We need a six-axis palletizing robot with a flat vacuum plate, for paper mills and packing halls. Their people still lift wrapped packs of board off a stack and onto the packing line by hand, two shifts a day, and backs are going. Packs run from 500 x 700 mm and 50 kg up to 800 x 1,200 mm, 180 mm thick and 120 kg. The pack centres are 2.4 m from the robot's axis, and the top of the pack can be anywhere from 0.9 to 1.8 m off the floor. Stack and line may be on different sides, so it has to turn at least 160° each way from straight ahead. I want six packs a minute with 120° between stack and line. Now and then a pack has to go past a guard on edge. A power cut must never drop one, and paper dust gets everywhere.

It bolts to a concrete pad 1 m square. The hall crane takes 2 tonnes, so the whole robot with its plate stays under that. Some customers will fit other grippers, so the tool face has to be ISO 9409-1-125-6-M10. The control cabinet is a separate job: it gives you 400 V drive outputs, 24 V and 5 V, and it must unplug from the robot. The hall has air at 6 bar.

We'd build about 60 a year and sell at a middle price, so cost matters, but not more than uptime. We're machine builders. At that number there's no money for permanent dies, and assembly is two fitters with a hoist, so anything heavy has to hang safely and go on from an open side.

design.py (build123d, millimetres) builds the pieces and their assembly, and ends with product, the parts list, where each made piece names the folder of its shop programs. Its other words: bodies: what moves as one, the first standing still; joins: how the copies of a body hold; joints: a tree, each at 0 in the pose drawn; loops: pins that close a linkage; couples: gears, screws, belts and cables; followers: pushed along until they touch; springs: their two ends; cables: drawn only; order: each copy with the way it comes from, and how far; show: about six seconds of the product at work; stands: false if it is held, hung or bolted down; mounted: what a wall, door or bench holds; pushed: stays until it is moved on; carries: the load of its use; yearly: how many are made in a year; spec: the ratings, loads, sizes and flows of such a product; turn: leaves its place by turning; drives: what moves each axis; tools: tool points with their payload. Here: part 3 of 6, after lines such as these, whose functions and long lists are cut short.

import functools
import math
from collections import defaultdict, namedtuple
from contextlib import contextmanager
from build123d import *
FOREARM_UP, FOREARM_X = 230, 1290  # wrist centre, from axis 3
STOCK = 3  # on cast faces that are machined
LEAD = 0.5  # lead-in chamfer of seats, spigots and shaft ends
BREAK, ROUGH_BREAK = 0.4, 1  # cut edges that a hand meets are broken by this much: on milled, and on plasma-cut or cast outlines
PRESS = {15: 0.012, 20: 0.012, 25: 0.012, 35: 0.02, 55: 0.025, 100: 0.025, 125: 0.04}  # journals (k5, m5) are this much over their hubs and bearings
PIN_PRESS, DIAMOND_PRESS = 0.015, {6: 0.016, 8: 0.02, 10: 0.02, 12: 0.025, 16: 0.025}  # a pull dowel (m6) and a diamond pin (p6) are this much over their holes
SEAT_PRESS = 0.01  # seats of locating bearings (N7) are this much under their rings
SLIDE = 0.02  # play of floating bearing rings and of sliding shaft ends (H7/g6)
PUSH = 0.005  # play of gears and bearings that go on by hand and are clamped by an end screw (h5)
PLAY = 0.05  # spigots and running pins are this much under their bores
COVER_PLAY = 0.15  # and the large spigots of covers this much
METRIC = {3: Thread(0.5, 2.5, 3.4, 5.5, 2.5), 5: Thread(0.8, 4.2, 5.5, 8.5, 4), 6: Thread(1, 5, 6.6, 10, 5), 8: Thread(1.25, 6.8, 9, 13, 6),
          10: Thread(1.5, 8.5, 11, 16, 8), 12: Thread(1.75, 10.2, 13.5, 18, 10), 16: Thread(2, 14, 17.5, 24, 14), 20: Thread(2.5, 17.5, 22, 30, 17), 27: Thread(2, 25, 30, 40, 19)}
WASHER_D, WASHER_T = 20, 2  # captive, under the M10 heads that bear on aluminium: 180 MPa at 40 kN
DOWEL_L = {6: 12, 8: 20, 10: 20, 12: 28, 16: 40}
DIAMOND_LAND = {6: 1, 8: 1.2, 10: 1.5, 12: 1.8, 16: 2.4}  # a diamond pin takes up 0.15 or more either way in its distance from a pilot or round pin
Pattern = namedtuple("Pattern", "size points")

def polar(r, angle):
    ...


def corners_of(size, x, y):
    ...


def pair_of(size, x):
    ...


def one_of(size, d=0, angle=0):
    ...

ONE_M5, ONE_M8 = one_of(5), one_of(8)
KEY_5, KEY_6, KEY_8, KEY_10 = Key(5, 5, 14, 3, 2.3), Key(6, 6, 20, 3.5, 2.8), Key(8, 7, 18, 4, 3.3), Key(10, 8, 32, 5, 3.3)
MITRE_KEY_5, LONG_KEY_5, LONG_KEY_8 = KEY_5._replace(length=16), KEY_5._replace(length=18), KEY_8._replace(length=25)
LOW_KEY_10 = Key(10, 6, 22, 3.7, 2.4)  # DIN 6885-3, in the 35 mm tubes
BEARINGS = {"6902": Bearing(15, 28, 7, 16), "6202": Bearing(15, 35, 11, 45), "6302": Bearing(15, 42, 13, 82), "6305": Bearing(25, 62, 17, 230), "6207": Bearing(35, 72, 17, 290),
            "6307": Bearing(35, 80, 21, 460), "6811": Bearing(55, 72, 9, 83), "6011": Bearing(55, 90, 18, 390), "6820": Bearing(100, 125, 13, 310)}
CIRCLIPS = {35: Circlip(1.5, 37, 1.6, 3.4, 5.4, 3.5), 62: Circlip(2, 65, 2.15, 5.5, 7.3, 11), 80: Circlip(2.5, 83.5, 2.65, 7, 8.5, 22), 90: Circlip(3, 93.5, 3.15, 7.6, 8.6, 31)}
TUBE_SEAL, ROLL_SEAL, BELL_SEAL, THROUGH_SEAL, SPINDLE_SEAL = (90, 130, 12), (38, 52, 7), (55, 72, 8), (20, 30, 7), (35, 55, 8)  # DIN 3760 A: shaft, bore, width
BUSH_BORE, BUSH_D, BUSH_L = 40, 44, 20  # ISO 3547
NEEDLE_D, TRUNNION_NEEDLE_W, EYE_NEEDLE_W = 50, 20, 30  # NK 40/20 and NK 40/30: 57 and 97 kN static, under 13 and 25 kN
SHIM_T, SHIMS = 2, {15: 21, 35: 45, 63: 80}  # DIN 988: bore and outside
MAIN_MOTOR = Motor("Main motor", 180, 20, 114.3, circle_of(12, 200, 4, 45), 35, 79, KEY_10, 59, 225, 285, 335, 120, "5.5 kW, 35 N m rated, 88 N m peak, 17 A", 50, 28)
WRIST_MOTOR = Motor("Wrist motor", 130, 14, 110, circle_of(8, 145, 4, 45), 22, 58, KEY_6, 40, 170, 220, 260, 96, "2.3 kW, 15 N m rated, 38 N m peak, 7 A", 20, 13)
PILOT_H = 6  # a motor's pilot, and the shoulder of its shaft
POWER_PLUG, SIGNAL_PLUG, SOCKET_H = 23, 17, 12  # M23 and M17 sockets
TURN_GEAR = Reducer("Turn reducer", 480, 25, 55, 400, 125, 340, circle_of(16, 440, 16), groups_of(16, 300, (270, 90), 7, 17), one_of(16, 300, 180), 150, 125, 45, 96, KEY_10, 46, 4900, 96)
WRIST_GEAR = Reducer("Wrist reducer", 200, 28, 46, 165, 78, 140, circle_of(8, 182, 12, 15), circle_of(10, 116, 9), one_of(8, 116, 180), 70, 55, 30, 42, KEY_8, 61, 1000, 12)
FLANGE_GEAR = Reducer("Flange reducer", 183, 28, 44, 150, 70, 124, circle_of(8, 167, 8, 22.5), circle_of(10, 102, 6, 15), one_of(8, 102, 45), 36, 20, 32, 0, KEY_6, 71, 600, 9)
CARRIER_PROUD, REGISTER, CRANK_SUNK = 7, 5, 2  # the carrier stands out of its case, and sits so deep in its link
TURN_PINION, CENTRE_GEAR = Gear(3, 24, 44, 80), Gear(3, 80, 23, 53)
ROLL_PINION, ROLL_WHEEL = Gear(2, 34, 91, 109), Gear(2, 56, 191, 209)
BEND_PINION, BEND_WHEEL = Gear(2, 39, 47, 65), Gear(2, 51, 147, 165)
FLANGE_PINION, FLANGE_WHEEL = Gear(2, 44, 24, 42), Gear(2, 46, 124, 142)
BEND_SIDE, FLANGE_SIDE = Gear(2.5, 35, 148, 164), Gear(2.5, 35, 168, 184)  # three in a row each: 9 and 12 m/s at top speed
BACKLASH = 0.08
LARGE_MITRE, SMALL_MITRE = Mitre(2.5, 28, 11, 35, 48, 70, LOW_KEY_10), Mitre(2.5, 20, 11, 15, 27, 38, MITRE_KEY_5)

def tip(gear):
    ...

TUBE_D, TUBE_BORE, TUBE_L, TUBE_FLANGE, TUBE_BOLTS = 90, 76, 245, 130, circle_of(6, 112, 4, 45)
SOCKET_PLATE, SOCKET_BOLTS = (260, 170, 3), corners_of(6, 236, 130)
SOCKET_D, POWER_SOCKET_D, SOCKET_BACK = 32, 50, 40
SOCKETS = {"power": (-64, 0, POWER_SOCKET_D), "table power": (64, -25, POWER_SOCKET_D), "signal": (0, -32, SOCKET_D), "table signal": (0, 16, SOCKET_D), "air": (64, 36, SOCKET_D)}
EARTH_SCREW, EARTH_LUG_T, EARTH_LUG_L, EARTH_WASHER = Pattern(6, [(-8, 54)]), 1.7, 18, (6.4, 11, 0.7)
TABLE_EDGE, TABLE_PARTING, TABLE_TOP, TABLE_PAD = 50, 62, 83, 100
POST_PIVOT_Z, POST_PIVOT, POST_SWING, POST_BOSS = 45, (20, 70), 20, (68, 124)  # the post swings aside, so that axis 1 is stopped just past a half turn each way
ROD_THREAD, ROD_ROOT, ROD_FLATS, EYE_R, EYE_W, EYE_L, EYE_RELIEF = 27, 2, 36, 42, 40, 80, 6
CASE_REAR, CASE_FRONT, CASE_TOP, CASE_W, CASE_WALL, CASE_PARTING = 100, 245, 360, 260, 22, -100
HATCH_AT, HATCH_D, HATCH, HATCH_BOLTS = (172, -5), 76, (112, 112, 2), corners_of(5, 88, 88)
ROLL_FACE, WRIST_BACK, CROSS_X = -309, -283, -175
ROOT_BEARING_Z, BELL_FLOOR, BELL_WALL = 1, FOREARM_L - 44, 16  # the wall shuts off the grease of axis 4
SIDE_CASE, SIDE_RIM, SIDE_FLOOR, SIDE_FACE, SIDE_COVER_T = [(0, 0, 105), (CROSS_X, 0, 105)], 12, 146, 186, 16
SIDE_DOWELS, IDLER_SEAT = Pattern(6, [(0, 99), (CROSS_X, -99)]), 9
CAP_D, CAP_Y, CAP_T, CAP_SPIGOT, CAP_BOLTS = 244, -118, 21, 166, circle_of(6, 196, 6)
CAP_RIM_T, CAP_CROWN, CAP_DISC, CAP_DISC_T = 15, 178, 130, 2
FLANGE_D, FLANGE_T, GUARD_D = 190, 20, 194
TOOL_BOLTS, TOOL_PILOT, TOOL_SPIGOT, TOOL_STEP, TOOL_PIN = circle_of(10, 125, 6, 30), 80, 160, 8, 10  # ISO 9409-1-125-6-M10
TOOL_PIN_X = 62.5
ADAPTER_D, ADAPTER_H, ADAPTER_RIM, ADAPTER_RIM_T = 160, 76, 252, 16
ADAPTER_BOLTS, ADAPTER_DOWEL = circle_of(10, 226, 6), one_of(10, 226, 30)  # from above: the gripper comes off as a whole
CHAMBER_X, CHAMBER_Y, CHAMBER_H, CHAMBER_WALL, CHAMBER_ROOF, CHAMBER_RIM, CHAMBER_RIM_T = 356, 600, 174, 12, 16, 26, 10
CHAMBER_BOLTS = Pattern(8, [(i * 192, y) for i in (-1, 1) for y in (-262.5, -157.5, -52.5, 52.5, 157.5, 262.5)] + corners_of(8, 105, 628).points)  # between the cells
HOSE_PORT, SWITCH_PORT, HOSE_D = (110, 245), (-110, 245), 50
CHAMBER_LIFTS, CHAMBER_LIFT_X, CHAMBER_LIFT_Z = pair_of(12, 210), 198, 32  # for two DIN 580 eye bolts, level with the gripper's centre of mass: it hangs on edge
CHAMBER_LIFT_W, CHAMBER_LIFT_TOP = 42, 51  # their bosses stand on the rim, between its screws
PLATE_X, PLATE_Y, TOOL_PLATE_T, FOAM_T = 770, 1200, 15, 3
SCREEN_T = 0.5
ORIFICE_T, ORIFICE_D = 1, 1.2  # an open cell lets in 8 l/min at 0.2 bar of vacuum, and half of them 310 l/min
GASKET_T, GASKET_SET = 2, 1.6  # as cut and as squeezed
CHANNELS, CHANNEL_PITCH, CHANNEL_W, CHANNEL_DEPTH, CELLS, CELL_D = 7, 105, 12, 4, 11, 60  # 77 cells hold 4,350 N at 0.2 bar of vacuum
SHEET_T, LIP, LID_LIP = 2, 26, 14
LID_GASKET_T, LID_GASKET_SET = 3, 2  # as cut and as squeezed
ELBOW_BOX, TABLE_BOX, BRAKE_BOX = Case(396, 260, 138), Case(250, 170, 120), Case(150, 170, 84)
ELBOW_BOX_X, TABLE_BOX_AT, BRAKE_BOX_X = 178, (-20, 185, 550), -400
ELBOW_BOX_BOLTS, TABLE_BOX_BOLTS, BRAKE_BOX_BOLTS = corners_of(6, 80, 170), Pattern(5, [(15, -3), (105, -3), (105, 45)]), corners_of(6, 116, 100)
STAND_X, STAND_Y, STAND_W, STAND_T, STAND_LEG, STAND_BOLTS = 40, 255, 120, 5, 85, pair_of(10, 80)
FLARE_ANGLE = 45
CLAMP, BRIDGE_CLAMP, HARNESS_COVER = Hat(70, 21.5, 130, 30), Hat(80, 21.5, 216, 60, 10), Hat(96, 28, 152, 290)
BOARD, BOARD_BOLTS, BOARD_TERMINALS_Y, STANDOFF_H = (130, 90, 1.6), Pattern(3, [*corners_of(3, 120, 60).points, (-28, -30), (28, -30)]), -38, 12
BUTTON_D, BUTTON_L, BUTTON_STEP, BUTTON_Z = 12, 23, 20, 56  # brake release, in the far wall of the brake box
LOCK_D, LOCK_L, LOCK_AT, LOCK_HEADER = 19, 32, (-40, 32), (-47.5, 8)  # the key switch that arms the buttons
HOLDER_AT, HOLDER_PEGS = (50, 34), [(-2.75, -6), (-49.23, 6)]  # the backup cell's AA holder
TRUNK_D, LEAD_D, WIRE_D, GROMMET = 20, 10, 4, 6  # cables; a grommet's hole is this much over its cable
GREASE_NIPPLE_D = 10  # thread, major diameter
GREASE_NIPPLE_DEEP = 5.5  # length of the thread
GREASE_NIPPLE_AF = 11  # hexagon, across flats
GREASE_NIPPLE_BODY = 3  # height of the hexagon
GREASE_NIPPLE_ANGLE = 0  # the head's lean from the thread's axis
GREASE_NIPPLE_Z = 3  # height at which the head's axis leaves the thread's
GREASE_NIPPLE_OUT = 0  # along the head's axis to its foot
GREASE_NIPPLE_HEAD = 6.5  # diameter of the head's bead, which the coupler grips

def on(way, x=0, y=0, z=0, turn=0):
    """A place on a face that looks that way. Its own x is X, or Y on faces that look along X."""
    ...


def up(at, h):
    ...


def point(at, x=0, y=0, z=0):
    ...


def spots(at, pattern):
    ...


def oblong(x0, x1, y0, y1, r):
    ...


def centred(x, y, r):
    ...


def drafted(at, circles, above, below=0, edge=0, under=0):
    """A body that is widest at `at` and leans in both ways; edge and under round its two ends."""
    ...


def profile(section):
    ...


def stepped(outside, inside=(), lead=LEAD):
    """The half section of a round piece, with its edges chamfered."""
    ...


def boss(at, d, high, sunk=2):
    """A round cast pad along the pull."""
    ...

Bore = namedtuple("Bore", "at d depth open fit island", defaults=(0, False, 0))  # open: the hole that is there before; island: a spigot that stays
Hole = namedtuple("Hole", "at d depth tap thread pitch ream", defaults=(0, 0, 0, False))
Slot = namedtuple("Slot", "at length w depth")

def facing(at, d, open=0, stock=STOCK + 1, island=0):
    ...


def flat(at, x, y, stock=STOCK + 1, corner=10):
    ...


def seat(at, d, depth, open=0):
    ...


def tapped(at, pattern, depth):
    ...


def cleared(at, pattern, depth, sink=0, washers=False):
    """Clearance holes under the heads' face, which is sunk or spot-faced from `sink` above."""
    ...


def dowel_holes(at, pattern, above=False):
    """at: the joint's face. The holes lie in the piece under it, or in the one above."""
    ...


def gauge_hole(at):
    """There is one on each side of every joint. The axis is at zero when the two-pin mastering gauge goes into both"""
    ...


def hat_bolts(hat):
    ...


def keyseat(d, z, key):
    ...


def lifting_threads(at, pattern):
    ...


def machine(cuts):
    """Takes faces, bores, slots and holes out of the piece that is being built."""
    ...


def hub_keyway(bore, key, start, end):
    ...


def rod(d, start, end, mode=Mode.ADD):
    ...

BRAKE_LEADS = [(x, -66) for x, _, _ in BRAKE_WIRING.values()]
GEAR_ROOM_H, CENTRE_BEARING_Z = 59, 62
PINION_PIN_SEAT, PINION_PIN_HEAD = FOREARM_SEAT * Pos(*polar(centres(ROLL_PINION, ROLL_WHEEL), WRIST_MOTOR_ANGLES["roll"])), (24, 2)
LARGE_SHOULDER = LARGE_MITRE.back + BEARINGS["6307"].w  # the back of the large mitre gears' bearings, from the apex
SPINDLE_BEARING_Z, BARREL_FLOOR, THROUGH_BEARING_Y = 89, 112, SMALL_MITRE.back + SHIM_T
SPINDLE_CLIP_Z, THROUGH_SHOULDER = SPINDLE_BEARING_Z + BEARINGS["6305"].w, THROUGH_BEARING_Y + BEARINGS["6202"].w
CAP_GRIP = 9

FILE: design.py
WRIST_CAP_SECTION = [(0, -6), (CAP_SPIGOT / 2 - 1, -6), ((CAP_SPIGOT - COVER_PLAY) / 2, -5), ((CAP_SPIGOT - COVER_PLAY) / 2, 0), (CAP_D / 2, 0), (CAP_D / 2, CAP_RIM_T, 9),
                     (CAP_CROWN / 2, CAP_RIM_T), (CAP_CROWN / 2 - 4, CAP_T - CAP_DISC_T, 6), (CAP_DISC / 2, CAP_T - CAP_DISC_T), (CAP_DISC / 2 - CAP_DISC_T, CAP_T), (0, CAP_T)]
WRIST_CAP_CUTS = cleared(on("+Z", z=CAP_GRIP), CAP_BOLTS, CAP_GRIP, CAP_T - CAP_GRIP)
GUARD_L, GUARD_GRIP = FLANGE_GEAR.top - REGISTER - 1, 12
FLANGE_GUARD_SECTION = stepped((0, GUARD_D, GUARD_L), (0, FLANGE_GEAR.body + 0.2, GUARD_L))
GUARD_FACE = on("+Z", z=GUARD_L)
FLANGE_GUARD_CUTS = [*cleared(GUARD_FACE, FLANGE_GEAR.case_bolts, GUARD_L), *[Bore(at, METRIC[8].head + 2, GUARD_L - GUARD_GRIP) for at in spots(GUARD_FACE, FLANGE_GEAR.case_bolts)]]
FLANGE_GRIP = 9
TOOL_FLANGE_SECTION = stepped((-REGISTER, FLANGE_D, FLANGE_T - TOOL_STEP, TOOL_SPIGOT - SLIDE, FLANGE_T), (-REGISTER, FLANGE_GEAR.carrier, 0, 0, FLANGE_T - TOOL_STEP, TOOL_PILOT, FLANGE_T))
TOOL_FLANGE_CUTS = [*cleared(on("+Z", z=FLANGE_GRIP), FLANGE_GEAR.out_bolts, FLANGE_GRIP, FLANGE_T - FLANGE_GRIP), *tapped(on("+Z", z=FLANGE_T), TOOL_BOLTS, FLANGE_T + REGISTER + 4),
                    Hole(on("+Z", TOOL_PIN_X, 0, FLANGE_T), TOOL_PIN, 12, ream=True), *dowel_holes(on("+Z"), FLANGE_GEAR.dowel, above=True), *gauge_hole(on("-Y", 0, -FLANGE_D / 2, 4))]


def make_wrist_cap():
    with BuildPart() as cap:
        revolve(Plane.XZ * profile(WRIST_CAP_SECTION), Axis.Z)
        machine(WRIST_CAP_CUTS)
    return cap.part


def make_flange_guard():
    """It is of steel, so that its eight screws take 22 kN each: the reducer's case then holds 2,200 N m."""
    with BuildPart() as guard:
        revolve(Plane.XZ * profile(FLANGE_GUARD_SECTION), Axis.Z)
        machine(FLANGE_GUARD_CUTS)
    return guard.part


def make_tool_flange():
    """It is blind and lies on sealant, so it closes the reducer's grease space with or without a tool."""
    with BuildPart() as flange:
        revolve(Plane.XZ * profile(TOOL_FLANGE_SECTION), Axis.Z)
        machine(TOOL_FLANGE_CUTS)
    return flange.part


# ================================================================ vacuum tool
ADAPTER_GRIP = 55
ADAPTER_HEADS = on("-Z", z=ADAPTER_H - ADAPTER_RIM_T)
TOOL_ADAPTER_SECTION = stepped((-6, TOOL_PILOT - PLAY, 0, ADAPTER_D, ADAPTER_H - ADAPTER_RIM_T, ADAPTER_RIM, ADAPTER_H, TOOL_PILOT - PLAY, ADAPTER_H + 4))
TOOL_ADAPTER_CUTS = [*cleared(on("+Z", z=ADAPTER_GRIP), TOOL_BOLTS, ADAPTER_GRIP, ADAPTER_H - ADAPTER_GRIP, washers=True), *cleared(ADAPTER_HEADS, ADAPTER_BOLTS, ADAPTER_RIM_T),
                     *dowel_holes(on("-Z", z=ADAPTER_H), ADAPTER_DOWEL, above=True), Hole(on("-Z", TOOL_PIN_X), TOOL_PIN, 12, ream=True)]


def make_tool_adapter():
    with BuildPart() as adapter:
        revolve(Plane.XZ * profile(TOOL_ADAPTER_SECTION), Axis.Z)
        machine(TOOL_ADAPTER_CUTS)
    return adapter.part


RIM_X, RIM_Y = CHAMBER_X + 2 * CHAMBER_RIM, CHAMBER_Y + 2 * CHAMBER_RIM
CHAMBER_TOP = on("+Z", z=CHAMBER_H)
HOSE_SEAT, SWITCH_SEAT = on("+Z", *HOSE_PORT, CHAMBER_H), on("+Z", *SWITCH_PORT, CHAMBER_H)
CHAMBER_LIFT = on("+X", CHAMBER_LIFT_X, 0, CHAMBER_LIFT_Z)
VACUUM_CHAMBER_CUTS = [
    *[cut for i in (-1, 1) for cut in flat(on("-Z", i * (RIM_X / 2 - 18)), 60, RIM_Y + 50, corner=25) + flat(on("-Z", 0, i * (RIM_Y / 2 - 18)), RIM_X + 50, 60, corner=25)],
    *facing(CHAMBER_TOP, ADAPTER_RIM + 16),
    *seat(CHAMBER_TOP, TOOL_PILOT, 5),
    *tapped(CHAMBER_TOP, ADAPTER_BOLTS, 25),
    *dowel_holes(CHAMBER_TOP, ADAPTER_DOWEL),
    *facing(HOSE_SEAT, 76), *facing(SWITCH_SEAT, 44),
    Hole(HOSE_SEAT, SOCKET_D - 1.5, CHAMBER_ROOF + 9, SOCKET_D, CHAMBER_ROOF + 6, 1.5),
    Hole(SWITCH_SEAT, 9, CHAMBER_ROOF + 4, 10, 11, 1),
    *cleared(on("+Z", z=CHAMBER_RIM_T), CHAMBER_BOLTS, CHAMBER_RIM_T),
    *[cut for at in spots(CHAMBER_LIFT, CHAMBER_LIFTS) for cut in flat(at, CHAMBER_LIFT_W + 18, 40)],
    *lifting_threads(CHAMBER_LIFT, CHAMBER_LIFTS),  # blind, so that they don't leak
]


@functools.cache
def vacuum_chamber_form():
    sole = on("+Z", z=-STOCK)
    with BuildPart() as room:
        add(drafted(up(sole, -1), centred(CHAMBER_X - 2 * CHAMBER_WALL, CHAMBER_Y - 2 * CHAMBER_WALL, 14), CHAMBER_H - CHAMBER_ROOF + 2, edge=6))
        for y in (-110, 110):  # ribs under the roof
            add(drafted(on("-Z", 0, y, CHAMBER_H), centred(CHAMBER_X + 20, 12, 4), 70), mode=Mode.SUBTRACT)
        add([boss(on("-Z", x, y, CHAMBER_H), 26, 36) for x, y in ADAPTER_BOLTS.points + ADAPTER_DOWEL.points], mode=Mode.SUBTRACT)
    with BuildPart() as form:
        add(drafted(sole, centred(RIM_X, RIM_Y, 30), CHAMBER_RIM_T + STOCK, edge=2))
        add(drafted(sole, centred(CHAMBER_X, CHAMBER_Y, 18), CHAMBER_H - 1, edge=6))
        for y, _ in CHAMBER_LIFTS.points:
            add(drafted(sole, oblong(CHAMBER_X / 2 - 16, CHAMBER_LIFT_X + STOCK, y - CHAMBER_LIFT_W / 2, y + CHAMBER_LIFT_W / 2, 8), CHAMBER_LIFT_TOP + STOCK, edge=3))
        add([boss(up(at, -4), d, 4 + STOCK) for at, d in ((CHAMBER_TOP, ADAPTER_RIM + 6), (HOSE_SEAT, 66), (SWITCH_SEAT, 34))])
        add(room.part, mode=Mode.SUBTRACT)
    return form.part


def make_vacuum_chamber():
    with BuildPart() as chamber:
        add(vacuum_chamber_form())
        machine(VACUUM_CHAMBER_CUTS)
    return chamber.part


def make_chamber_gasket():
    with BuildPart() as gasket:
        with BuildSketch():
            RectangleRounded(RIM_X, RIM_Y, 30)
            RectangleRounded(CHAMBER_X - 2 * CHAMBER_WALL, CHAMBER_Y - 2 * CHAMBER_WALL, 14, mode=Mode.SUBTRACT)
            with Locations(CHAMBER_BOLTS.points):
                Circle(METRIC[8].clear / 2, mode=Mode.SUBTRACT)
        extrude(amount=GASKET_T)
    return gasket.part


CHANNELS_X = [(k - (CHANNELS - 1) / 2) * CHANNEL_PITCH for k in range(CHANNELS)]
FACING = (PLATE_X - 4, PLATE_Y - 4, 6)
SUCTION_PLATE_CUTS = [
    *[Slot(on("-Z", x, turn=90), (CELLS - 1) * CHANNEL_PITCH + 20, CHANNEL_W, CHANNEL_DEPTH) for x in CHANNELS_X],
    *[Slot(on("-Z", 0, j * CHANNEL_PITCH), (CHANNELS - 1) * CHANNEL_PITCH + 20, CHANNEL_W, CHANNEL_DEPTH + 1) for j in (-2, 0, 2)],
    *[Hole(on("+Z", i * CHANNEL_PITCH, j * CHANNEL_PITCH, TOOL_PLATE_T), 20, TOOL_PLATE_T + 1) for i in (-1, 1) for j in (-2, 0, 2)],
    *tapped(on("+Z", z=TOOL_PLATE_T), CHAMBER_BOLTS, TOOL_PLATE_T + 3),
]


def make_suction_plate():
    with BuildPart() as plate:
        with BuildSketch():
            RectangleRounded(PLATE_X, PLATE_Y, 6)
        extrude(amount=TOOL_PLATE_T)
        chamfer(plate.edges().filter_by(Plane.XY), BREAK)
        machine(SUCTION_PLATE_CUTS)
    return plate.part


def celled(d, t):
    with BuildPart() as sheet:
        with BuildSketch():
            RectangleRounded(*FACING)
            with GridLocations(CHANNEL_PITCH, CHANNEL_PITCH, CHANNELS, CELLS):
                Circle(d / 2, mode=Mode.SUBTRACT)
        extrude(amount=t)
    return sheet.part


def make_orifice_sheet():
    """It closes the channels and throttles each cell, so that cells beside a small board don't spoil the vacuum"""
    return celled(ORIFICE_D, ORIFICE_T)


def make_foam_facing():
    """Closed-cell foam, in two layers: one holds the filter screen off the orifices, the other seals on the board round each cell."""
    return celled(CELL_D, FOAM_T)


def make_filter_screen():
    """One sheet of polyester mesh, glued between the two foam layers; the glue closes its weave between the cells.
    It keeps paper dust out of the orifices, and the blow-off clears it"""
    with BuildPart() as screen:
        with BuildSketch():
            RectangleRounded(*FACING)
        extrude(amount=SCREEN_T)
    return screen.part


# ================================================================ gears and shafts; each is drawn where it lies along its own axis
def flank(module, teeth, count, addendum=1):
    """Radius and half tooth angle along a 20 degree involute, from the root to the tip."""
    pitch = module * teeth / 2
    base, root = pitch * math.cos(math.radians(20)), pitch - 1.25 * module

    def involute(r):
        a = math.acos(min(base / r, 1))
        return math.tan(a) - a
    low = max(root, base)
    radii = [root] * (root < base) + [low + (pitch + addendum * module - low) * k / (count - 1) for k in range(count)]
    return [(r, math.degrees((math.pi * module / 2 - BACKLASH) / (2 * pitch) + involute(pitch) - involute(r))) for r in radii]


def hub_of(gear):
    return gear.module * (gear.teeth - 3)


def toothed(gear):
    side, step = flank(gear.module, gear.teeth, 3), 360 / gear.teeth
    rising, falling = [polar(r, -a) for r, a in side], [polar(r, a) for r, a in side]
    with BuildLine() as tooth:
        for points in (rising, falling):
            ThreePointArc(*points[-3:])
            if len(points) > 3:
                Line(points[:2])
        Line(rising[-1], falling[-1])
        Line(falling[0], polar(side[0][0], step - side[0][1]))
    return Face(Wire([edge.rotate(Axis.Z, step * k) for k in range(gear.teeth) for edge in tooth.edges()]), [Wire.make_circle(hub_of(gear) / 2 - 1)])


Wheel = namedtuple("Wheel", "gear outside inside bore key holes", defaults=(0, None, ()))
Shaft = namedtuple("Shaft", "outside inside keys ends", defaults=((),))  # keys: diameter, place, key; ends: those that are tapped for an end screw


def rim(gear):
    return gear.start, tip(gear), gear.end


def pinion(gear, motor, hub):
    end = max(gear.end, motor.reach + 1)
    return Wheel(gear, (PILOT_H, hub, *rim(gear), *((hub, end) if end > gear.end else ())), (PILOT_H, motor.shaft, end), motor.shaft, motor.key)


H15, H35, H55 = (d - PRESS[d] for d in (15, 35, 55))  # hubs are ground under size and shrunk on, twice as tight as a bearing
N28, N42 = (BEARINGS[size].d - SEAT_PRESS for size in ("6902", "6302"))
F28, F42, F72 = (BEARINGS[size].d + SLIDE for size in ("6902", "6302", "6207"))  # each shaft is located at its mitre gear, and floats at its other end
IDLER_RIB = [BEND_SIDE.start + BEARINGS["6902"].w, BEND_SIDE.end - BEARINGS["6902"].w]
PINION_BEARING_Z = ROLL_PINION.end - BEARINGS["6302"].w
ROLL_BEARING_X = CASE_FRONT + ROOT_BEARING_Z
PULLER_BOLTS = pair_of(6, 50)

WHEELS = {
    "Turn pinion": pinion(TURN_PINION, MAIN_MOTOR, 54),
    "Roll pinion": pinion(ROLL_PINION, WRIST_MOTOR, 48)._replace(inside=(PILOT_H, WRIST_MOTOR.shaft, WRIST_MOTOR.reach + 1, 36, PINION_BEARING_Z, N42, ROLL_PINION.end)),
    "Bend pinion": pinion(BEND_PINION, WRIST_MOTOR, 38),
    "Flange pinion": pinion(FLANGE_PINION, WRIST_MOTOR, 38),
    "Roll wheel": Wheel(ROLL_WHEEL, (*rim(ROLL_WHEEL), 86, 235, 66, ROLL_BEARING_X), (191, F72, 209, H55, ROLL_BEARING_X), 55, LONG_KEY_8),
    "Bend wheel": Wheel(BEND_WHEEL, (*rim(BEND_WHEEL), 56, 189), (147, F42, 161, H35, 189), 35, LOW_KEY_10),
    "Flange wheel": Wheel(FLANGE_WHEEL, (*rim(FLANGE_WHEEL), 30, 145), (124, H15, 145), 15, LONG_KEY_5),
    "Bend side pinion": Wheel(BEND_SIDE, (134, 56, *rim(BEND_SIDE), 56, 166), (134, H35, 166), 35, LOW_KEY_10),
    "Bend side wheel": Wheel(BEND_SIDE, (SIDE_FLOOR, 62, *rim(BEND_SIDE), 76, 166), (SIDE_FLOOR, H55, 166), 55, KEY_8),
    "Flange side gear": Wheel(FLANGE_SIDE, rim(FLANGE_SIDE), (168, 15, 184), 15, KEY_5, tapped(on("+Z", z=FLANGE_SIDE.end, turn=90), PULLER_BOLTS, 19)),
    "Idler gear": Wheel(BEND_SIDE, rim(BEND_SIDE), (BEND_SIDE.start, N28, IDLER_RIB[0], 25, IDLER_RIB[1], N28, BEND_SIDE.end)),
}
APEX = FOREARM_X + CROSS_X  # of the nested mitre pairs, from axis 3
J15, J20, J25, J35, J55, S15, S20, S35, S55, P15 = JOURNALS = [*[d + PRESS[d] for d in (15, 20, 25, 35, 55)], *[d - SLIDE for d in (15, 20, 35, 55)], 15 - PUSH]
SMALL_END, SMALL_KEY, LARGE_END, LARGE_KEY = 20.5, 29.8, SMALL_MITRE.back + SHIM_T, 58.5  # shaft ends and keys under the mitre gears, from the apex
NEST_END, COVER_END = LARGE_END + BEARINGS["6902"].w, SIDE_FACE + BEARINGS["6902"].w
CLAMPED_END = COVER_END - 0.5  # short of its bearing, so that the end washer clamps the whole stack
ROLL_INPUT = FOREARM_X + ROLL_FACE - WRIST_GEAR.length
BEND_TUBE_BORE, BOND_GAP, STEADY_L = 23, 0.2, 20  # the gap takes retaining compound and the drawn bore's scatter
SEAL_TRACK_D, SEAL_TRACK_L, SEAL_TRACK_END = ROLL_SEAL[0] - 0.15, 28, APEX - LARGE_SHOULDER - SHIM_T  # plunge-ground on the bend tube for the roll seal (DIN 3760: h11, Ra 0.2 to 0.8)
STEADY_BUSH_SECTION = stepped((0, BEND_TUBE_BORE - BOND_GAP, STEADY_L), (0, 20.2, STEADY_L), 0.3)
SHAFTS = {
    "Roll tube": Shaft((212, J55, ROLL_BEARING_X + BEARINGS["6011"].w, 60, ROLL_INPUT - 30, S55, ROLL_INPUT + 29), (212, 42, ROLL_INPUT + 29), [(55, 229, LONG_KEY_8), (55, ROLL_INPUT + 14.5, LONG_KEY_8)]),
    "Bend tube": Shaft((162, J35, 210, 38, SEAL_TRACK_END, J35, APEX - LARGE_END), (162, BEND_TUBE_BORE, APEX - NEST_END, N28, APEX - LARGE_END),
                       [(35, 176, LOW_KEY_10), (35, APEX - LARGE_KEY, LOW_KEY_10)]),
    "Flange shaft": Shaft((124, J15, 160, 20, APEX - NEST_END, J15, APEX - SMALL_END), (), [(15, 135, LONG_KEY_5), (15, APEX - SMALL_KEY, MITRE_KEY_5)], ["+Z"]),
    "Cross sleeve": Shaft((LARGE_END, J35, LARGE_SHOULDER, 44, 134, J35, 166), (LARGE_END, N28, NEST_END, 22, 158, F28, 166), [(35, LARGE_KEY, LOW_KEY_10), (35, 146, LOW_KEY_10)]),
    "Cross shaft": Shaft((SMALL_END, J15, NEST_END, 20, 159, P15, CLAMPED_END), (), [(15, SMALL_KEY, MITRE_KEY_5), (15, 176, KEY_5)], ["-Z", "+Z"]),
    "Through shaft": Shaft((SMALL_END, J15, THROUGH_SHOULDER, S20, 64, 23, 168, P15, CLAMPED_END), (), [(15, SMALL_KEY, MITRE_KEY_5), (15, 176, KEY_5)], ["-Z", "+Z"]),
    "Bend sleeve": Shaft((104, J55, 133, 60, 137, J55, 166), (104, 25, 166), [(55, 118, KEY_8), (55, 155.5, KEY_8)]),
    "Flange spindle": Shaft((SMALL_END, J15, THROUGH_BEARING_Y, 38, SPINDLE_BEARING_Z - 12, S35, SPINDLE_BEARING_Z, J25, SPINDLE_CLIP_Z + 2, S20, 175), (),
                            [(15, SMALL_KEY, MITRE_KEY_5), (20, 161, KEY_6)], ["-Z"]),
    "Idler pin": Shaft((SIDE_FLOOR - IDLER_SEAT, J20, BEND_SIDE.start, S15, COVER_END), (), []),
    "Pinion pin": Shaft((CASE_REAR + PINION_BEARING_Z, S15, CASE_REAR + ROLL_PINION.end + 1, J20, CASE_FRONT - PINION_PIN_HEAD[1], PINION_PIN_HEAD[0], CASE_FRONT - 0.2), (), []),
    "Centre gear": Shaft((-45, TURN_GEAR.bore + PRESS[TURN_GEAR.bore], -CRANK_SUNK, 140, *rim(CENTRE_GEAR), 106, CENTRE_BEARING_Z, 100 + PRESS[100], 75), (-45, TUBE_D + 2, 75), [(TURN_GEAR.bore, -24, KEY_10)]),
}


def add_teeth(gear):
    extrude(Pos(0, 0, gear.start) * toothed(gear), gear.end - gear.start, dir=(0, 0, 1), clean=False)


def under_teeth(steps, gear):
    return [hub_of(gear) if k % 2 and size == tip(gear) else size for k, size in enumerate(steps)]


def wheel(name):
    w = WHEELS[name]
    with BuildPart() as gear:
        revolve(Plane.XZ * profile(stepped(under_teeth(w.outside, w.gear), w.inside)), Axis.Z)
        if w.key:
            hub_keyway(w.bore, w.key, w.inside[0], w.inside[-1])
        machine(w.holes)
        add_teeth(w.gear)
    return gear.part


def shaft_cuts(name):
    outside, _, keys, ends = SHAFTS[name]
    return [*[cut for key in keys for cut in keyseat(*key)], *[cut for way in ends for cut in tapped(on(way, z=outside[-1 if way == "+Z" else 0]), ONE_M5, 12)]]


def shaft(name):
    with BuildPart() as bar:
        revolve(Plane.XZ * profile(stepped(*SHAFTS[name][:2])), Axis.Z)
        machine(shaft_cuts(name))
    return bar.part


def make_steady_bush():
    """At mid-span it lifts the flange shaft's whirling speed from 2,850 to 11,000 rpm. It is oil-filled, and the tube is packed with grease on both sides of it."""
    with BuildPart() as steady:
        revolve(Plane.XZ * profile(STEADY_BUSH_SECTION), Axis.Z)
    return steady.part


def make_centre_gear():
    with BuildPart() as gear:
        revolve(Plane.XZ * profile(stepped(under_teeth(SHAFTS["Centre gear"].outside, CENTRE_GEAR), SHAFTS["Centre gear"].inside)), Axis.Z)
        machine(shaft_cuts("Centre gear"))
        add_teeth(CENTRE_GEAR)
    return gear.part


def make_turn_pinion():
    return wheel("Turn pinion")


def make_roll_pinion():
    return wheel("Roll pinion")


def make_bend_pinion():
    return wheel("Bend pinion")


def make_flange_pinion():
    return wheel("Flange pinion")


def make_roll_wheel():
    return wheel("Roll wheel")


def make_bend_wheel():
    return wheel("Bend wheel")


def make_flange_wheel():
    return wheel("Flange wheel")


def make_bend_side_pinion():
    return wheel("Bend side pinion")


def make_bend_side_wheel():
    return wheel("Bend side wheel")


def make_flange_side_gear():
    return wheel("Flange side gear")


def make_idler_gear():
    return wheel("Idler gear")


def make_idler_pin():
    return shaft("Idler pin")


def make_pinion_pin():
    """It carries the bearing under the roll pinion's teeth, so that the motor's shaft takes torque only."""
    return shaft("Pinion pin")


def make_roll_tube():
    return shaft("Roll tube")


def make_bend_tube():
    with BuildPart() as tube:
        add(shaft("Bend tube"))
        with BuildSketch(Plane.XY.offset(SEAL_TRACK_END)):
            Circle(ROLL_SEAL[1] / 2)
            Circle(SEAL_TRACK_D / 2, mode=Mode.SUBTRACT)
        extrude(amount=-SEAL_TRACK_L, mode=Mode.SUBTRACT)
    return tube.part


def make_flange_shaft():
    return shaft("Flange shaft")


def make_cross_sleeve():
    return shaft("Cross sleeve")


def make_cross_shaft():
    return shaft("Cross shaft")


def make_through_shaft():
    return shaft("Through shaft")


def make_bend_sleeve():
    return shaft("Bend sleeve")


def make_flange_spindle():
    return shaft("Flange spindle")


# ================================================================ sheet metal
# line: the middle of the sheet, in the place's xy; bends have an inner radius of t; lips: width and length of those at both ends of the middle leg
Folded = namedtuple("Folded", "at line width t holes lips", defaults=(None,))
CLINCH_HOLE = 6.4
BOX_ROW = 34  # height of the cable holes in the elbow box
BOX_NEAR = {"power": 38, "signal": 70, "air": 102, "roll power": -10, "roll signal": -50}
GLAND_PLATE, GLAND_PLATE_X, GLAND_PLATE_BOLTS, GLAND_WINDOW = (240, 56), 26, pair_of(5, 220), (188, 36)
BOX_FAR = {"elbow power": (20, TRUNK_D), "flange power": (-40, TRUNK_D), "flange signal": (-80, LEAD_D), "bend power": (-125, TRUNK_D), "bend signal": (-165, LEAD_D)}
BOX_FRONT = {"hose": (-60, 62, HOSE_D), "elbow signal": (-108, 22, LEAD_D), "switch": (70, 112, LEAD_D)}
HOSE_NECK = 22  # the sleeve in which the hose leaves the box
EJECTOR, EJECTOR_AT, EJECTOR_BOLTS = (94, 150, 92), (135, -20), pair_of(5, 60)
EXHAUST_Z, SILENCER_D, SILENCER_L = 48, 50, 60  # the ejector blows out through the far wall
GRIP, GRIP_AT, GRIP_BOLTS = (112, 24, 50), (BOX_NEAR["signal"], -110), Pattern(5, [(16, 0), (48, 0)])
TERMINALS, TERMINALS_X, TERMINAL_BOLTS = (266, 50, 48), -50, Pattern(5, [(-110, 0), (-60, 0)])
SMALL_TERMINALS, SMALL_TERMINALS_Y, SMALL_TERMINAL_BOLTS = (180, 40, 84), 36, Pattern(5, [(-75, 0), (-25, 0)])
TABLE_BOX_FLOOR, TABLE_GLANDS = {"turn signal": (-100, -52, LEAD_D)}, {"power": (30, -52), "signal": (90, -52)}
WEB_CLAMP = on("+Z", -117, 270, STAND_T)  # on a nose of the stand's web, under the glands
TABLE_BOX_FRONT = {"shoulder power": (30, 30, TRUNK_D), "shoulder signal": (50, 66, LEAD_D)}
TABLE_ELBOW_AT = (60, -20)


def punched(at, d):
    return [Hole(at, d, 6)]


def screw_holes(at, pattern):
    return [Hole(p, METRIC[pattern.size].clear, 6) for p in spots(at, pattern)]


def lid_bolts(case):
    middles = [(0, j * (case.y / 2 - 16)) for j in (-1, 1) if case.x > 300]
    return Pattern(5, corners_of(5, case.x - 60, case.y - 32).points + middles)


def tray_top(case):
    return case.h - SHEET_T - LID_GASKET_SET


def tray(case, holes):
    y, top, t = (case.y - SHEET_T) / 2, tray_top(case) - SHEET_T / 2, SHEET_T
    nuts = [Hole(at, CLINCH_HOLE, 6) for at in spots(on("+Z", z=tray_top(case)), lid_bolts(case))]
    return Folded(on("+X"), [(LIP - y, top), (-y, top), (-y, t / 2), (y, t / 2), (y, top), (y - LIP, top)], case.x - 4 * t, t, nuts + holes)


def lid(case, holes):
    x, top, low = case.x / 2 + 1.5 * SHEET_T, case.h - SHEET_T / 2, case.h - LID_LIP
    return Folded(on("-Y"), [(x, low), (x, top), (-x, top), (-x, low)], case.y, SHEET_T, screw_holes(on("+Z", z=case.h), lid_bolts(case)) + holes)


def hat_section(hat):
    x, t = (hat.inner + SHEET_T) / 2, SHEET_T
    line = [(hat.wide / 2, t / 2), (x, t / 2), (x, hat.high + t / 2), (-x, hat.high + t / 2), (-x, t / 2), (-hat.wide / 2, t / 2)]
    return Folded(on("-Y"), line, hat.long, t, screw_holes(on("+Z", z=t), hat_bolts(hat)), (hat.inner - 8 * t, hat.flare) if hat.flare else None)


GLAND_PLATE_SEAT = on("-Y", GLAND_PLATE_X, -ELBOW_BOX.y / 2, BOX_ROW)
GLAND_PLATE_WAYS = [(on("+Z", x - GLAND_PLATE_X, 0, SHEET_T), TRUNK_D) for x in BOX_NEAR.values()]
ELBOW_TRAY_WAYS = [*[(on("+Y", x, ELBOW_BOX.y / 2, BOX_ROW), d) for x, d in BOX_FAR.values()], (on("+Y", EJECTOR_AT[0], ELBOW_BOX.y / 2, EXHAUST_Z), SOCKET_D)]
TABLE_TRAY_WAYS = [(on("-Z", x, y), d) for x, y, d in TABLE_BOX_FLOOR.values()]
TABLE_GLAND_SEATS = [on("-Z", x, y) for x, y in TABLE_GLANDS.values()]
BRAKE_TRAY_WAYS = [(on("-Z", x, y), WIRE_D) for x, y in BRAKE_LEADS]
ELBOW_END_WAYS, TABLE_END_WAYS = ([(on("+Z", y, z, SHEET_T), d) for y, z, d in front.values()] for front in (BOX_FRONT, TABLE_BOX_FRONT))
BUTTON_SEATS = [on("+Y", (k - 2.5) * BUTTON_STEP, BRAKE_BOX.y / 2, BUTTON_Z) for k in range(6)]
LOCK_SEAT = on("+Y", LOCK_AT[0], BRAKE_BOX.y / 2, LOCK_AT[1])


def cable_holes(ways):
    return [Hole(at, d + GROMMET, 6) for at, d in ways]


FLOOR = on("+Z", z=SHEET_T)
STAND_H = TABLE_BOX_AT[2] - TABLE_TOP
STAND_BACK = 45 - STAND_T / 2
FOLDED = {
    "Elbow box tray": tray(ELBOW_BOX, cable_holes(ELBOW_TRAY_WAYS) + screw_holes(FLOOR, ELBOW_BOX_BOLTS) + screw_holes(FLOOR * Pos(*EJECTOR_AT), EJECTOR_BOLTS)
                           + screw_holes(FLOOR * Pos(TERMINALS_X, 0), TERMINAL_BOLTS) + screw_holes(FLOOR * Pos(*GRIP_AT), GRIP_BOLTS)
                           + [Slot(GLAND_PLATE_SEAT, *GLAND_WINDOW, 6)] + [Hole(at, CLINCH_HOLE, 6) for at in spots(GLAND_PLATE_SEAT, GLAND_PLATE_BOLTS)]),
    "Elbow box lid": lid(ELBOW_BOX, []),
    "Junction box tray": tray(TABLE_BOX, cable_holes(TABLE_TRAY_WAYS) + screw_holes(FLOOR, TABLE_BOX_BOLTS) + screw_holes(FLOOR * Pos(0, SMALL_TERMINALS_Y), SMALL_TERMINAL_BOLTS)
                              + [Hole(at, SOCKET_D + 0.5, 6) for at in TABLE_GLAND_SEATS]),
    "Junction box lid": lid(TABLE_BOX, punched(on("+Z", *TABLE_ELBOW_AT, TABLE_BOX.h), SOCKET_D + 0.5)),
    "Brake box tray": tray(BRAKE_BOX, screw_holes(FLOOR, BRAKE_BOX_BOLTS) + cable_holes(BRAKE_TRAY_WAYS) + [Hole(at, 4.2, 6) for at in spots(FLOOR, BOARD_BOLTS)]
                           + [Hole(at, BUTTON_D + 0.4, 6) for at in BUTTON_SEATS] + punched(LOCK_SEAT, LOCK_D + 0.4)),
    "Brake box lid": lid(BRAKE_BOX, []),
    "Box stand": Folded(on("+X"), [(45 - STAND_LEG, STAND_T / 2), (STAND_BACK, STAND_T / 2), (STAND_BACK, STAND_H - STAND_T / 2), (45 - STAND_LEG, STAND_H - STAND_T / 2)], STAND_W, STAND_T,
                        screw_holes(on("+Z", z=STAND_T), STAND_BOLTS) + tapped(on("+Z", TABLE_BOX_AT[0] - STAND_X, TABLE_BOX_AT[1] - STAND_Y + 45, STAND_H), TABLE_BOX_BOLTS, STAND_T + 3)),
    "Harness clamp": hat_section(CLAMP),
    "Harness bridge": hat_section(BRIDGE_CLAMP),
    "Harness cover": hat_section(HARNESS_COVER),
}


def folded(name):
    sheet = FOLDED[name]
    line = [Vector(p) for p in sheet.line]
    left = [(b - a).normalized().rotate(Axis.Z, 90) * sheet.t / 2 for a, b in zip(line, line[1:])]

    def face(side):
        bends = [(*tuple(p + (a + b) * side)[:2], sheet.t * (1 if a.cross(b).Z * side > 0 else 2)) for p, a, b in zip(line[1:], left, left[1:])]
        return [tuple(line[0] + left[0] * side)[:2], *bends, tuple(line[-1] + left[-1] * side)[:2]]
    with BuildPart() as piece:
        extrude(sheet.at * profile(face(-1) + face(1)[::-1]), sheet.width / 2, both=True)
        machine(sheet.holes)
    return piece.part


def make_elbow_box_tray():
    return folded("Elbow box tray")


def make_elbow_box_lid():
    return folded("Elbow box lid")


def make_junction_box_tray():
    return folded("Junction box tray")


def make_junction_box_lid():
    return folded("Junction box lid")


def make_brake_box_tray():
    return folded("Brake box tray")


def make_brake_box_lid():
    return folded("Brake box lid")


def make_box_stand():
    return folded("Box stand")


def make_harness_clamp():
    return folded("Harness clamp")


def make_harness_bridge():
    """Its liner squeezes the trunks, so that they don't slide, and runs on under the two flared lips."""
    (wide, long), t = FOLDED["Harness bridge"].lips, SHEET_T
    root = on("+X", 0, BRIDGE_CLAMP.long / 2, BRIDGE_CLAMP.high)
    corner = Vector(t + 2 * t * math.tan(math.radians(FLARE_ANGLE / 2)), 0)
    end = corner + Vector(polar(corner.X - t + long, FLARE_ANGLE))
    section = [(0, 0), (corner.X, 0, 2 * t), (end.X, end.Y), tuple(end + Vector(polar(t, FLARE_ANGLE + 90)))[:2], ((corner.X + t) / 2, t, t), (0, t)]
    with BuildPart() as bridge:
        add(folded("Harness bridge"))
        for turn in (0, 180):
            extrude(Rot(0, 0, turn) * root * profile(section), wide / 2, both=True)
    return bridge.part


def make_harness_cover():
    return folded("Harness cover")


def box_end(case, ways=()):
    """It is welded to the tray all round, and its upper edge presses into the lid's gasket."""
    with BuildPart() as end:
        with BuildSketch():
            Rectangle(case.y, tray_top(case), align=(Align.CENTER, Align.MIN))
        extrude(amount=SHEET_T)
        machine(cable_holes(ways))
    return end.part


def make_elbow_box_end():
    return box_end(ELBOW_BOX, ELBOW_END_WAYS)


def make_junction_box_end():
    return box_end(TABLE_BOX, TABLE_END_WAYS)


def make_elbow_box_back():
    return box_end(ELBOW_BOX)


def make_junction_box_back():
    return box_end(TABLE_BOX)


def make_brake_box_end():
    return box_end(BRAKE_BOX)


def lid_gasket(case):
    with BuildPart() as gasket:
        with BuildSketch():
            Rectangle(case.x, case.y)
            RectangleRounded(case.x - 20, case.y - 2 * LIP, 6, mode=Mode.SUBTRACT)
            with Locations(lid_bolts(case).points):
                Circle(METRIC[5].clear / 2, mode=Mode.SUBTRACT)
        extrude(amount=LID_GASKET_T)
    return gasket.part


def make_elbow_box_gasket():
    return lid_gasket(ELBOW_BOX)


def make_junction_box_gasket():
    return lid_gasket(TABLE_BOX)


def make_brake_box_gasket():
    return lid_gasket(BRAKE_BOX)


def liner(hat):
    with BuildPart() as pad:
        Box(hat.inner - 2 * SHEET_T, hat.long + 2 * hat.flare, GASKET_T, align=(Align.CENTER, Align.CENTER, Align.MIN))
    return pad.part


def make_clamp_liner():
    return liner(CLAMP)


def make_bridge_liner():
    return liner(BRIDGE_CLAMP)


STAND_WEB_CUTS = tapped(WEB_CLAMP, hat_bolts(CLAMP), STAND_T + 3)
EDGE_STRIP_L, EDGE_STRIP_H, EDGE_STRIP_T = 66, 8, 1.5  # on both edges of the web's nose, over which the trunks bend


def nose_edges():
    """The upper and the lower edge of the web's nose, anticlockwise."""
    (x, y, _), edge = point(WEB_CLAMP), 2 * STAND_T - STAND_LEG
    return [(edge, y + 40), (x - CLAMP.wide / 2, y + CLAMP.long / 2)], [(x - CLAMP.wide / 2, y - CLAMP.long / 2), (edge, y - 60)]


def strip_seat(start, end):
    """On an edge of the nose, in line with the clamp; its z points away from the web."""
    along = Vector(end) - Vector(start)
    return Plane(Vector(*start, STAND_T / 2) + along * ((point(WEB_CLAMP).X - start[0]) / along.X), along, along.cross(UPWARD)).location


def make_edge_strip():
    with BuildPart() as strip:
        with Locations((0, 0, EDGE_STRIP_T)):
            Box(EDGE_STRIP_L, STAND_T + 2 * EDGE_STRIP_T, EDGE_STRIP_H, align=(Align.CENTER, Align.CENTER, Align.MAX))
        fillet(strip.edges().filter_by(Axis.X).group_by(Axis.Z)[-1], EDGE_STRIP_T)
        Box(EDGE_STRIP_L, STAND_T, EDGE_STRIP_H, align=(Align.CENTER, Align.CENTER, Align.MAX), mode=Mode.SUBTRACT)
    return strip.part


def make_stand_web():
    upper, lower = nose_edges()
    with BuildPart() as web:
        with BuildSketch() as blank:
            Rectangle(STAND_LEG - 2 * STAND_T, STAND_H - 2 * STAND_T, align=(Align.MAX, Align.MIN))
            chamfer(blank.vertices().group_by(Axis.X)[-1], 2 * STAND_T)
            Polygon(lower[1], *upper, lower[0], align=None)
        extrude(amount=STAND_T)
        machine(STAND_WEB_CUTS)
    return web.part


def make_socket_plate():
    with BuildPart() as plate:
        with BuildSketch():
            RectangleRounded(*SOCKET_PLATE[:2], 6)
            with Locations(SOCKET_BOLTS.points + EARTH_SCREW.points):
                Circle(METRIC[6].clear / 2, mode=Mode.SUBTRACT)
            for x, y, d in SOCKETS.values():
                with Locations((x, y)):
                    Circle(d / 2 + 0.25, mode=Mode.SUBTRACT)
        extrude(amount=SOCKET_PLATE[2])
    return plate.part


def make_gland_plate():
    with BuildPart() as plate:
        with BuildSketch():
            RectangleRounded(*GLAND_PLATE, 4)
        extrude(amount=SHEET_T)
        machine(cable_holes(GLAND_PLATE_WAYS) + screw_holes(FLOOR, GLAND_PLATE_BOLTS))
    return plate.part


def make_elbow_hatch():
    with BuildPart() as hatch:
        with BuildSketch():
            RectangleRounded(*HATCH[:2], 12)
            Circle((LEAD_D + GROMMET) / 2, mode=Mode.SUBTRACT)
            with Locations(HATCH_BOLTS.points):
                Circle(METRIC[5].clear / 2, mode=Mode.SUBTRACT)
        extrude(amount=HATCH[2])
    return hatch.part


def make_brake_board():
    """Fuses, plugs and 39 V suppressors for the brake release, and the encoders' backup cell"""
    with BuildPart() as board:
        with BuildSketch():
            Rectangle(*BOARD[:2])
            with Locations(BOARD_BOLTS.points):
                Circle(1.6, mode=Mode.SUBTRACT)
            with Locations(HOLDER_AT), Locations(HOLDER_PEGS):
                Circle(1.32, mode=Mode.SUBTRACT)
        extrude(amount=BOARD[2])
    return board.part


# ================================================================ bought units: cycloidal reducers (output face on z = 0) and servo motors (flange on z = 0)
def reducer_room(gear):
    """The radius of the main bearings' seats, and the top and bottom of the room for the discs."""
    return gear.carrier / 2 + 0.6 * (gear.body - gear.carrier) / 2, -round(0.34 * gear.length), -round(0.74 * gear.length)


def unit_holes(at, pattern, d, depth):
    with Locations(spots(at, pattern)):
        Cylinder(d / 2, depth, align=(Align.CENTER, Align.CENTER, Align.MAX), mode=Mode.SUBTRACT)


def carrier_thread(gear):
    return gear.out_bolts.size + 10


def make_reducer_case(gear):
    r, top, bottom = reducer_room(gear)
    with BuildPart() as case:
        revolve(Plane.XZ * profile(stepped((-gear.length, gear.body - PLAY, -gear.seat, gear.flange, -gear.top, gear.body - PLAY, -CARRIER_PROUD),
                                           (-gear.length, 2 * r, bottom, 2 * r - 4, top, 2 * r, -CARRIER_PROUD - 4, gear.carrier + 0.2, -CARRIER_PROUD))), Axis.Z)
        unit_holes(on("+Z", z=-gear.top), gear.case_bolts, METRIC[gear.case_bolts.size].clear, gear.seat - gear.top)
    return case.part


def make_reducer_carrier(gear):
    _, top, bottom = reducer_room(gear)
    with BuildPart() as carrier:
        rod(gear.carrier - PLAY, top, 0)
        rod(gear.carrier, 1 - gear.length, bottom)
        with PolarLocations((gear.carrier + gear.crank + 8) / 4, 3):
            rod((gear.carrier - gear.crank) / 4, bottom, top)
        rod(gear.crank + 0.1, -gear.length, 0, Mode.SUBTRACT)
        unit_holes(on("+Z"), gear.out_bolts, gear.out_bolts.size, carrier_thread(gear))
        unit_holes(on("+Z"), gear.dowel, gear.dowel.size, DOWEL_L[gear.dowel.size] / 2)
    return carrier.part


def make_reducer_crank(gear):
    _, top, bottom = reducer_room(gear)
    keyed = (-CRANK_SUNK - gear.bore_l, -CRANK_SUNK) if gear is TURN_GEAR else (-gear.length, gear.bore_l - gear.length)
    with BuildPart() as crank:
        rod(gear.crank, -gear.length, -CRANK_SUNK)
        rod(gear.crank + 8, bottom + 0.1, top - 0.1)
        rod(gear.bore, *keyed, Mode.SUBTRACT)
        hub_keyway(gear.bore, gear.key, *keyed)
        if gear.through:
            rod(gear.through, -gear.length, 0, Mode.SUBTRACT)
    return crank.part


def make_reducer_disc(gear):
    """Lobes and ring pins are left off"""
    r, top, bottom = reducer_room(gear)
    with BuildPart() as disc:
        with BuildSketch():
            Circle(r - 2.5)
            Circle(gear.crank / 2 + 4.05, mode=Mode.SUBTRACT)
            with PolarLocations((gear.carrier + gear.crank + 8) / 4, 3):
                Circle((gear.carrier - gear.crank) / 8 + 2, mode=Mode.SUBTRACT)
        extrude(amount=(top - bottom) / 2 - 0.5)
    return disc.part


def make_main_bearing(gear):
    r, top, _ = reducer_room(gear)
    return make_ring(gear.carrier + 0.1, 2 * r, min(-top - CARRIER_PROUD - 4, 24))


def make_motor_stator(motor):
    with BuildPart() as stator:
        with BuildSketch():
            RectangleRounded(motor.square, motor.square, motor.square / 10)
        extrude(amount=-motor.flange)
        with BuildSketch():
            RegularPolygon(motor.square / 2 - 2, 8, major_radius=False, rotation=22.5)
        extrude(amount=-motor.frame)
        rod(motor.pilot - PLAY, 0, PILOT_H - 1)
        rod(motor.square / 2 + 1, 22 - motor.frame, -26, Mode.SUBTRACT)
        rod(motor.shaft + 8.1, -motor.frame, PILOT_H, Mode.SUBTRACT)
        unit_holes(on("+Z"), motor.bolts, METRIC[motor.bolts.size].clear, motor.flange)
    return stator.part


def make_motor_rotor(motor):
    with BuildPart() as rotor:
        revolve(Plane.XZ * profile(stepped((-motor.brake - 20, 10, -motor.brake + 2, motor.shaft + 8, 22.1 - motor.frame, motor.square / 2, -26.1, motor.shaft + 8, PILOT_H, motor.shaft, motor.reach))), Axis.Z)
        rod(8, motor.reach - 22, motor.reach, Mode.SUBTRACT)
        machine(keyseat(motor.shaft, motor.key_at, motor.key))
    return rotor.part


def power_socket(motor):
    return on("+X", motor.square / 2 + SOCKET_H, 0, -(motor.frame + motor.brake) / 2)


def signal_socket(motor):
    return on("+X", motor.cap / 2 + SOCKET_H, 0, -(motor.brake + motor.encoder) / 2)


def make_motor_brake(motor):
    with BuildPart() as brake:
        rod(motor.square - 6, -motor.brake, -motor.frame)
        with Locations(power_socket(motor)):
            rod(POWER_PLUG, -20, 0)
        rod(motor.shaft + 9, -motor.brake, -motor.frame, Mode.SUBTRACT)
    return brake.part


def make_motor_encoder(motor):
    with BuildPart() as encoder:
        rod(motor.cap, -motor.encoder, -motor.brake)
        fillet(encoder.edges().sort_by(Axis.Z)[0], 8)
        with Locations(signal_socket(motor)):
            rod(SIGNAL_PLUG, -20, 0)
        rod(11, -motor.brake - 21, -motor.brake, Mode.SUBTRACT)
    return encoder.part


# ================================================================ other bought parts
def make_ring(bore, d, w):
    with BuildPart() as ring:
        rod(d, 0, w)
        rod(bore, 0, w, Mode.SUBTRACT)
    return ring.part


def make_inner_ring(size):
    b = BEARINGS[size]
    with BuildPart() as ring:
        rod(b.bore + 0.3 * (b.d - b.bore), 0, b.w)
        rod(b.d - 0.2 * (b.d - b.bore), 0.3 * b.w, 0.7 * b.w)  # the row of balls
        rod(b.bore, 0, b.w, Mode.SUBTRACT)
    return ring.part


def make_outer_ring(size):
    b = BEARINGS[size]
    with BuildPart() as ring:
        rod(b.d, 0, b.w)
        rod(b.d - 0.3 * (b.d - b.bore), 0, b.w, Mode.SUBTRACT)
        rod(b.d - 0.2 * (b.d - b.bore) + 0.08, 0.3 * b.w - 0.05, 0.7 * b.w + 0.05, Mode.SUBTRACT)
    return ring.part


def make_circlip(bore):
    clip = CIRCLIPS[bore]
    r, gap = clip.groove / 2, bore / 8
    with BuildPart() as ring:
        with BuildSketch():
            Circle(r)
            with Locations((0, -0.2 * clip.back)):
                Circle(r - 0.8 * clip.back, mode=Mode.SUBTRACT)
            with Locations((0, -r)):
                Rectangle(gap + 1.5 * clip.lug, 2 * clip.lug)
            Circle(r, mode=Mode.INTERSECT)
            Rectangle(gap, 2 * r, align=(Align.CENTER, Align.MAX), mode=Mode.SUBTRACT)
            with Locations((0, 0.65 * clip.lug - r)), GridLocations(gap + 0.75 * clip.lug, 0, 2, 1):
                Circle(clip.t / 2, mode=Mode.SUBTRACT)
        extrude(amount=clip.t)
    return ring.part


SET_SCREW_L = 6


def set_screw_seat(mitre):
    return on("-X", -mitre.hub / 2, 0, mitre.back - 4.5)


def make_set_screw(size=5, length=SET_SCREW_L):
    with BuildPart() as screw:
        rod(size, -length, 0)
        hexagon(size / 2, -length / 2, 0, Mode.SUBTRACT)
    return screw.part


def mitre_cone(mitre):
    """The length of the pitch cone, and the share of it that lies before the teeth."""
    cone = mitre.module * mitre.teeth / math.sqrt(2)
    return cone, 1 - mitre.face / cone


def mitre_spot(mitre, share, high=-2.2):
    """Radius and distance from the apex at that share of the pitch cone, so many modules above it."""
    cone, _ = mitre_cone(mitre)
    return share * (cone + high * mitre.module) / math.sqrt(2), share * (cone - high * mitre.module) / math.sqrt(2)


def make_mitre_gear(mitre):
    m, (cone, toe), virtual = mitre.module, mitre_cone(mitre), mitre.teeth * math.sqrt(2)
    spot = functools.partial(mitre_spot, mitre)
    side = [polar(r, 180 / virtual - a) for r, a in flank(m, virtual, 4, 1.15)]
    gap = [(x - cone, y) for x, y in side] + [(x - cone, -y) for x, y in side[::-1]]
    with BuildPart() as space:
        loft([Rot(0, 45, 0) * Pos(0, 0, share * cone) * profile([(x * share, y * share) for x, y in gap]) for share in (toe - 0.05, 1.05)], ruled=True)
    with BuildPart() as gear:
        front, heel = spot(toe), spot(1)
        revolve(Plane.XZ * profile([(mitre.bore / 2, front[1]), front, spot(toe, 1), spot(1, 1), heel, (mitre.hub / 2, heel[1]), (mitre.hub / 2, mitre.back), (mitre.bore / 2, mitre.back)]), Axis.Z)
        hub_keyway(mitre.bore, mitre.key, 0, mitre.back)
        if mitre is LARGE_MITRE:
            unit_holes(set_screw_seat(mitre), ONE_M5, 5, mitre.hub / 2)
        with PolarLocations(0, mitre.teeth, 180 / mitre.teeth):
            add(space.part, mode=Mode.SUBTRACT)
    return gear.part


def make_key(key):
    with BuildPart() as bar:
        with BuildSketch():
            SlotOverall(key.length, key.w)
        extrude(amount=key.h)
    return bar.part


def hexagon(flats, start, end, mode=Mode.ADD):
    with BuildSketch(Plane.XY.offset(start)) as section:
        RegularPolygon(flats / 2, 6, major_radius=False)
    extrude(section.sketch, end - start, mode=mode)


def make_cap_screw(size, length):
    t = METRIC[size]
    with BuildPart() as screw:
        revolve(Plane.XZ * profile([(0, -length), (size / 2, -length), (size / 2, 0), (t.head / 2, 0), (t.head / 2, 0.9 * size), (t.head / 2 - 0.1 * size, size), (0, size)]), Axis.Z)
        hexagon(t.socket, 0.45 * size, size, Mode.SUBTRACT)
    return screw.part


def make_washer_screw(length):
    with BuildPart() as screw:
        add(Pos(0, 0, WASHER_T) * make_cap_screw(10, length))
        rod(WASHER_D, 0, WASHER_T)
    return screw.part


def make_button_screw(size, length):
    r, high = {5: 9.5, 6: 10.5, 8: 14}[size] / 2, 0.55 * size
    with BuildPart() as screw:
        revolve(Plane.XZ * profile([(0, -length), (size / 2, -length), (size / 2, 0), (r, 0), (r, 0.2 * high), (0.8 * r, 0.65 * high), (0.48 * r, high), (0, high)]), Axis.Z)
        hexagon({5: 3, 6: 4, 8: 5}[size], 0.4 * high, high, Mode.SUBTRACT)
    return screw.part


def make_base_bolt():
    with BuildPart() as bolt:
        rod(20, -80, 0)
        hexagon(30, 0, 12.5)
    return bolt.part


def make_nut(size, flats, high):
    with BuildPart() as nut:
        hexagon(flats, 0, high)
        rod(size, 0, high, Mode.SUBTRACT)
    return nut.part


def make_piston_nut():
    with BuildPart() as nut:
        hexagon(41, 0, 20)
        rod(39, 20, 27)
        rod(ROD_THREAD, 0, 27, Mode.SUBTRACT)
    return nut.part


def make_clinch_nut():
    with BuildPart() as nut:
        rod(8.7, 0, 2)
        rod(CLINCH_HOLE, -0.9, 0)
        rod(5, -0.9, 2, Mode.SUBTRACT)
    return nut.part


def make_dowel(d, length):
    with BuildPart() as dowel:
        revolve(Plane.XZ * profile(stepped((0, d, length))), Axis.Z)
    return dowel.part


def make_diamond_pin(d):
    """Its head is relieved along x, toward the pilot or the round pin."""
    half, land = DOWEL_L[d] / 2, DIAMOND_LAND[d]
    with BuildPart() as pin:
        revolve(Plane.XZ * profile(stepped((-half, d - PLAY, half), lead=d / 10)), Axis.Z)
        side = [(land / 2, -d / 2), (0.4 * d, 0), (land / 2, d / 2)]
        extrude(profile(side + [(-x, -y) for x, y in side]), half, mode=Mode.INTERSECT)
        rod(d + DIAMOND_PRESS[d], -half, 0)
        chamfer(pin.edges().sort_by(Axis.Z)[0], LEAD)
    return pin.part


PULL_THREAD, PULL_DEPTH = one_of(10), 16


def make_post_pivot():
    """Its air flat is left off"""
    with BuildPart() as pivot:
        add(make_dowel(POST_PIVOT[0] + PIN_PRESS, POST_PIVOT[1]))
        unit_holes(on("+Z", z=POST_PIVOT[1]), PULL_THREAD, PULL_THREAD.size, PULL_DEPTH)
    return pivot.part


def make_grease_plug():
    with BuildPart() as plug:
        rod(10, -8, 0)
        rod(14, 0, 3)
        hexagon(5, -2, 3, Mode.SUBTRACT)
    return plug.part

def make_grease_nipple_nipple():
    lean = math.radians(GREASE_NIPPLE_ANGLE)
    along = (math.sin(lean), 0, math.cos(lean))
    with BuildPart() as nipple:
        Cylinder(GREASE_NIPPLE_D / 2, GREASE_NIPPLE_DEEP, align=(Align.CENTER, Align.CENTER, Align.MAX))
        chamfer(nipple.edges().group_by(Axis.Z)[0], 0.6)
        with BuildSketch():
            RegularPolygon(GREASE_NIPPLE_AF / 2, 6, major_radius=False, rotation=30)  # a flat faces +x
        extrude(amount=GREASE_NIPPLE_BODY)
        with BuildSketch(Plane(origin=(0, 0, GREASE_NIPPLE_Z), x_dir=(along[2], 0, -along[0]), z_dir=(0, -1, 0))):  # half the head
            f = GREASE_NIPPLE_OUT
            Polygon((0, 0), (3, 0), (3, f), (2.45, f + 1.4), (2.45, f + 2.8), (GREASE_NIPPLE_HEAD / 2, f + 3.8), (GREASE_NIPPLE_HEAD / 2, f + 4.9), (1.6, f + 7.5), (0, f + 7.5), align=None)
        revolve(axis=Axis((0, 0, GREASE_NIPPLE_Z), along))
        with Locations(Plane(origin=(0, 0, GREASE_NIPPLE_Z), x_dir=(along[2], 0, -along[0]), z_dir=along).offset(GREASE_NIPPLE_OUT + 7.5)):
            Cylinder(1, 1, mode=Mode.SUBTRACT)
            with Locations((0, 0, -0.9)):
                Sphere(0.9)  # the ball that closes it
        with Locations((0, 0, -GREASE_NIPPLE_DEEP)):
            Cylinder(1.25, GREASE_NIPPLE_DEEP + GREASE_NIPPLE_Z, align=(Align.CENTER, Align.CENTER, Align.MIN), mode=Mode.SUBTRACT)
    return nipple.part


def make_needle_bearing(width):
    """Ring and needles are drawn as one"""
    return make_ring(BUSH_BORE + 0.03, NEEDLE_D + SEAT_PRESS, width)


def make_taper_plug():
    with BuildPart() as plug:
        rod(10, -8, 0)
        hexagon(5, -4, 0, Mode.SUBTRACT)
    return plug.part
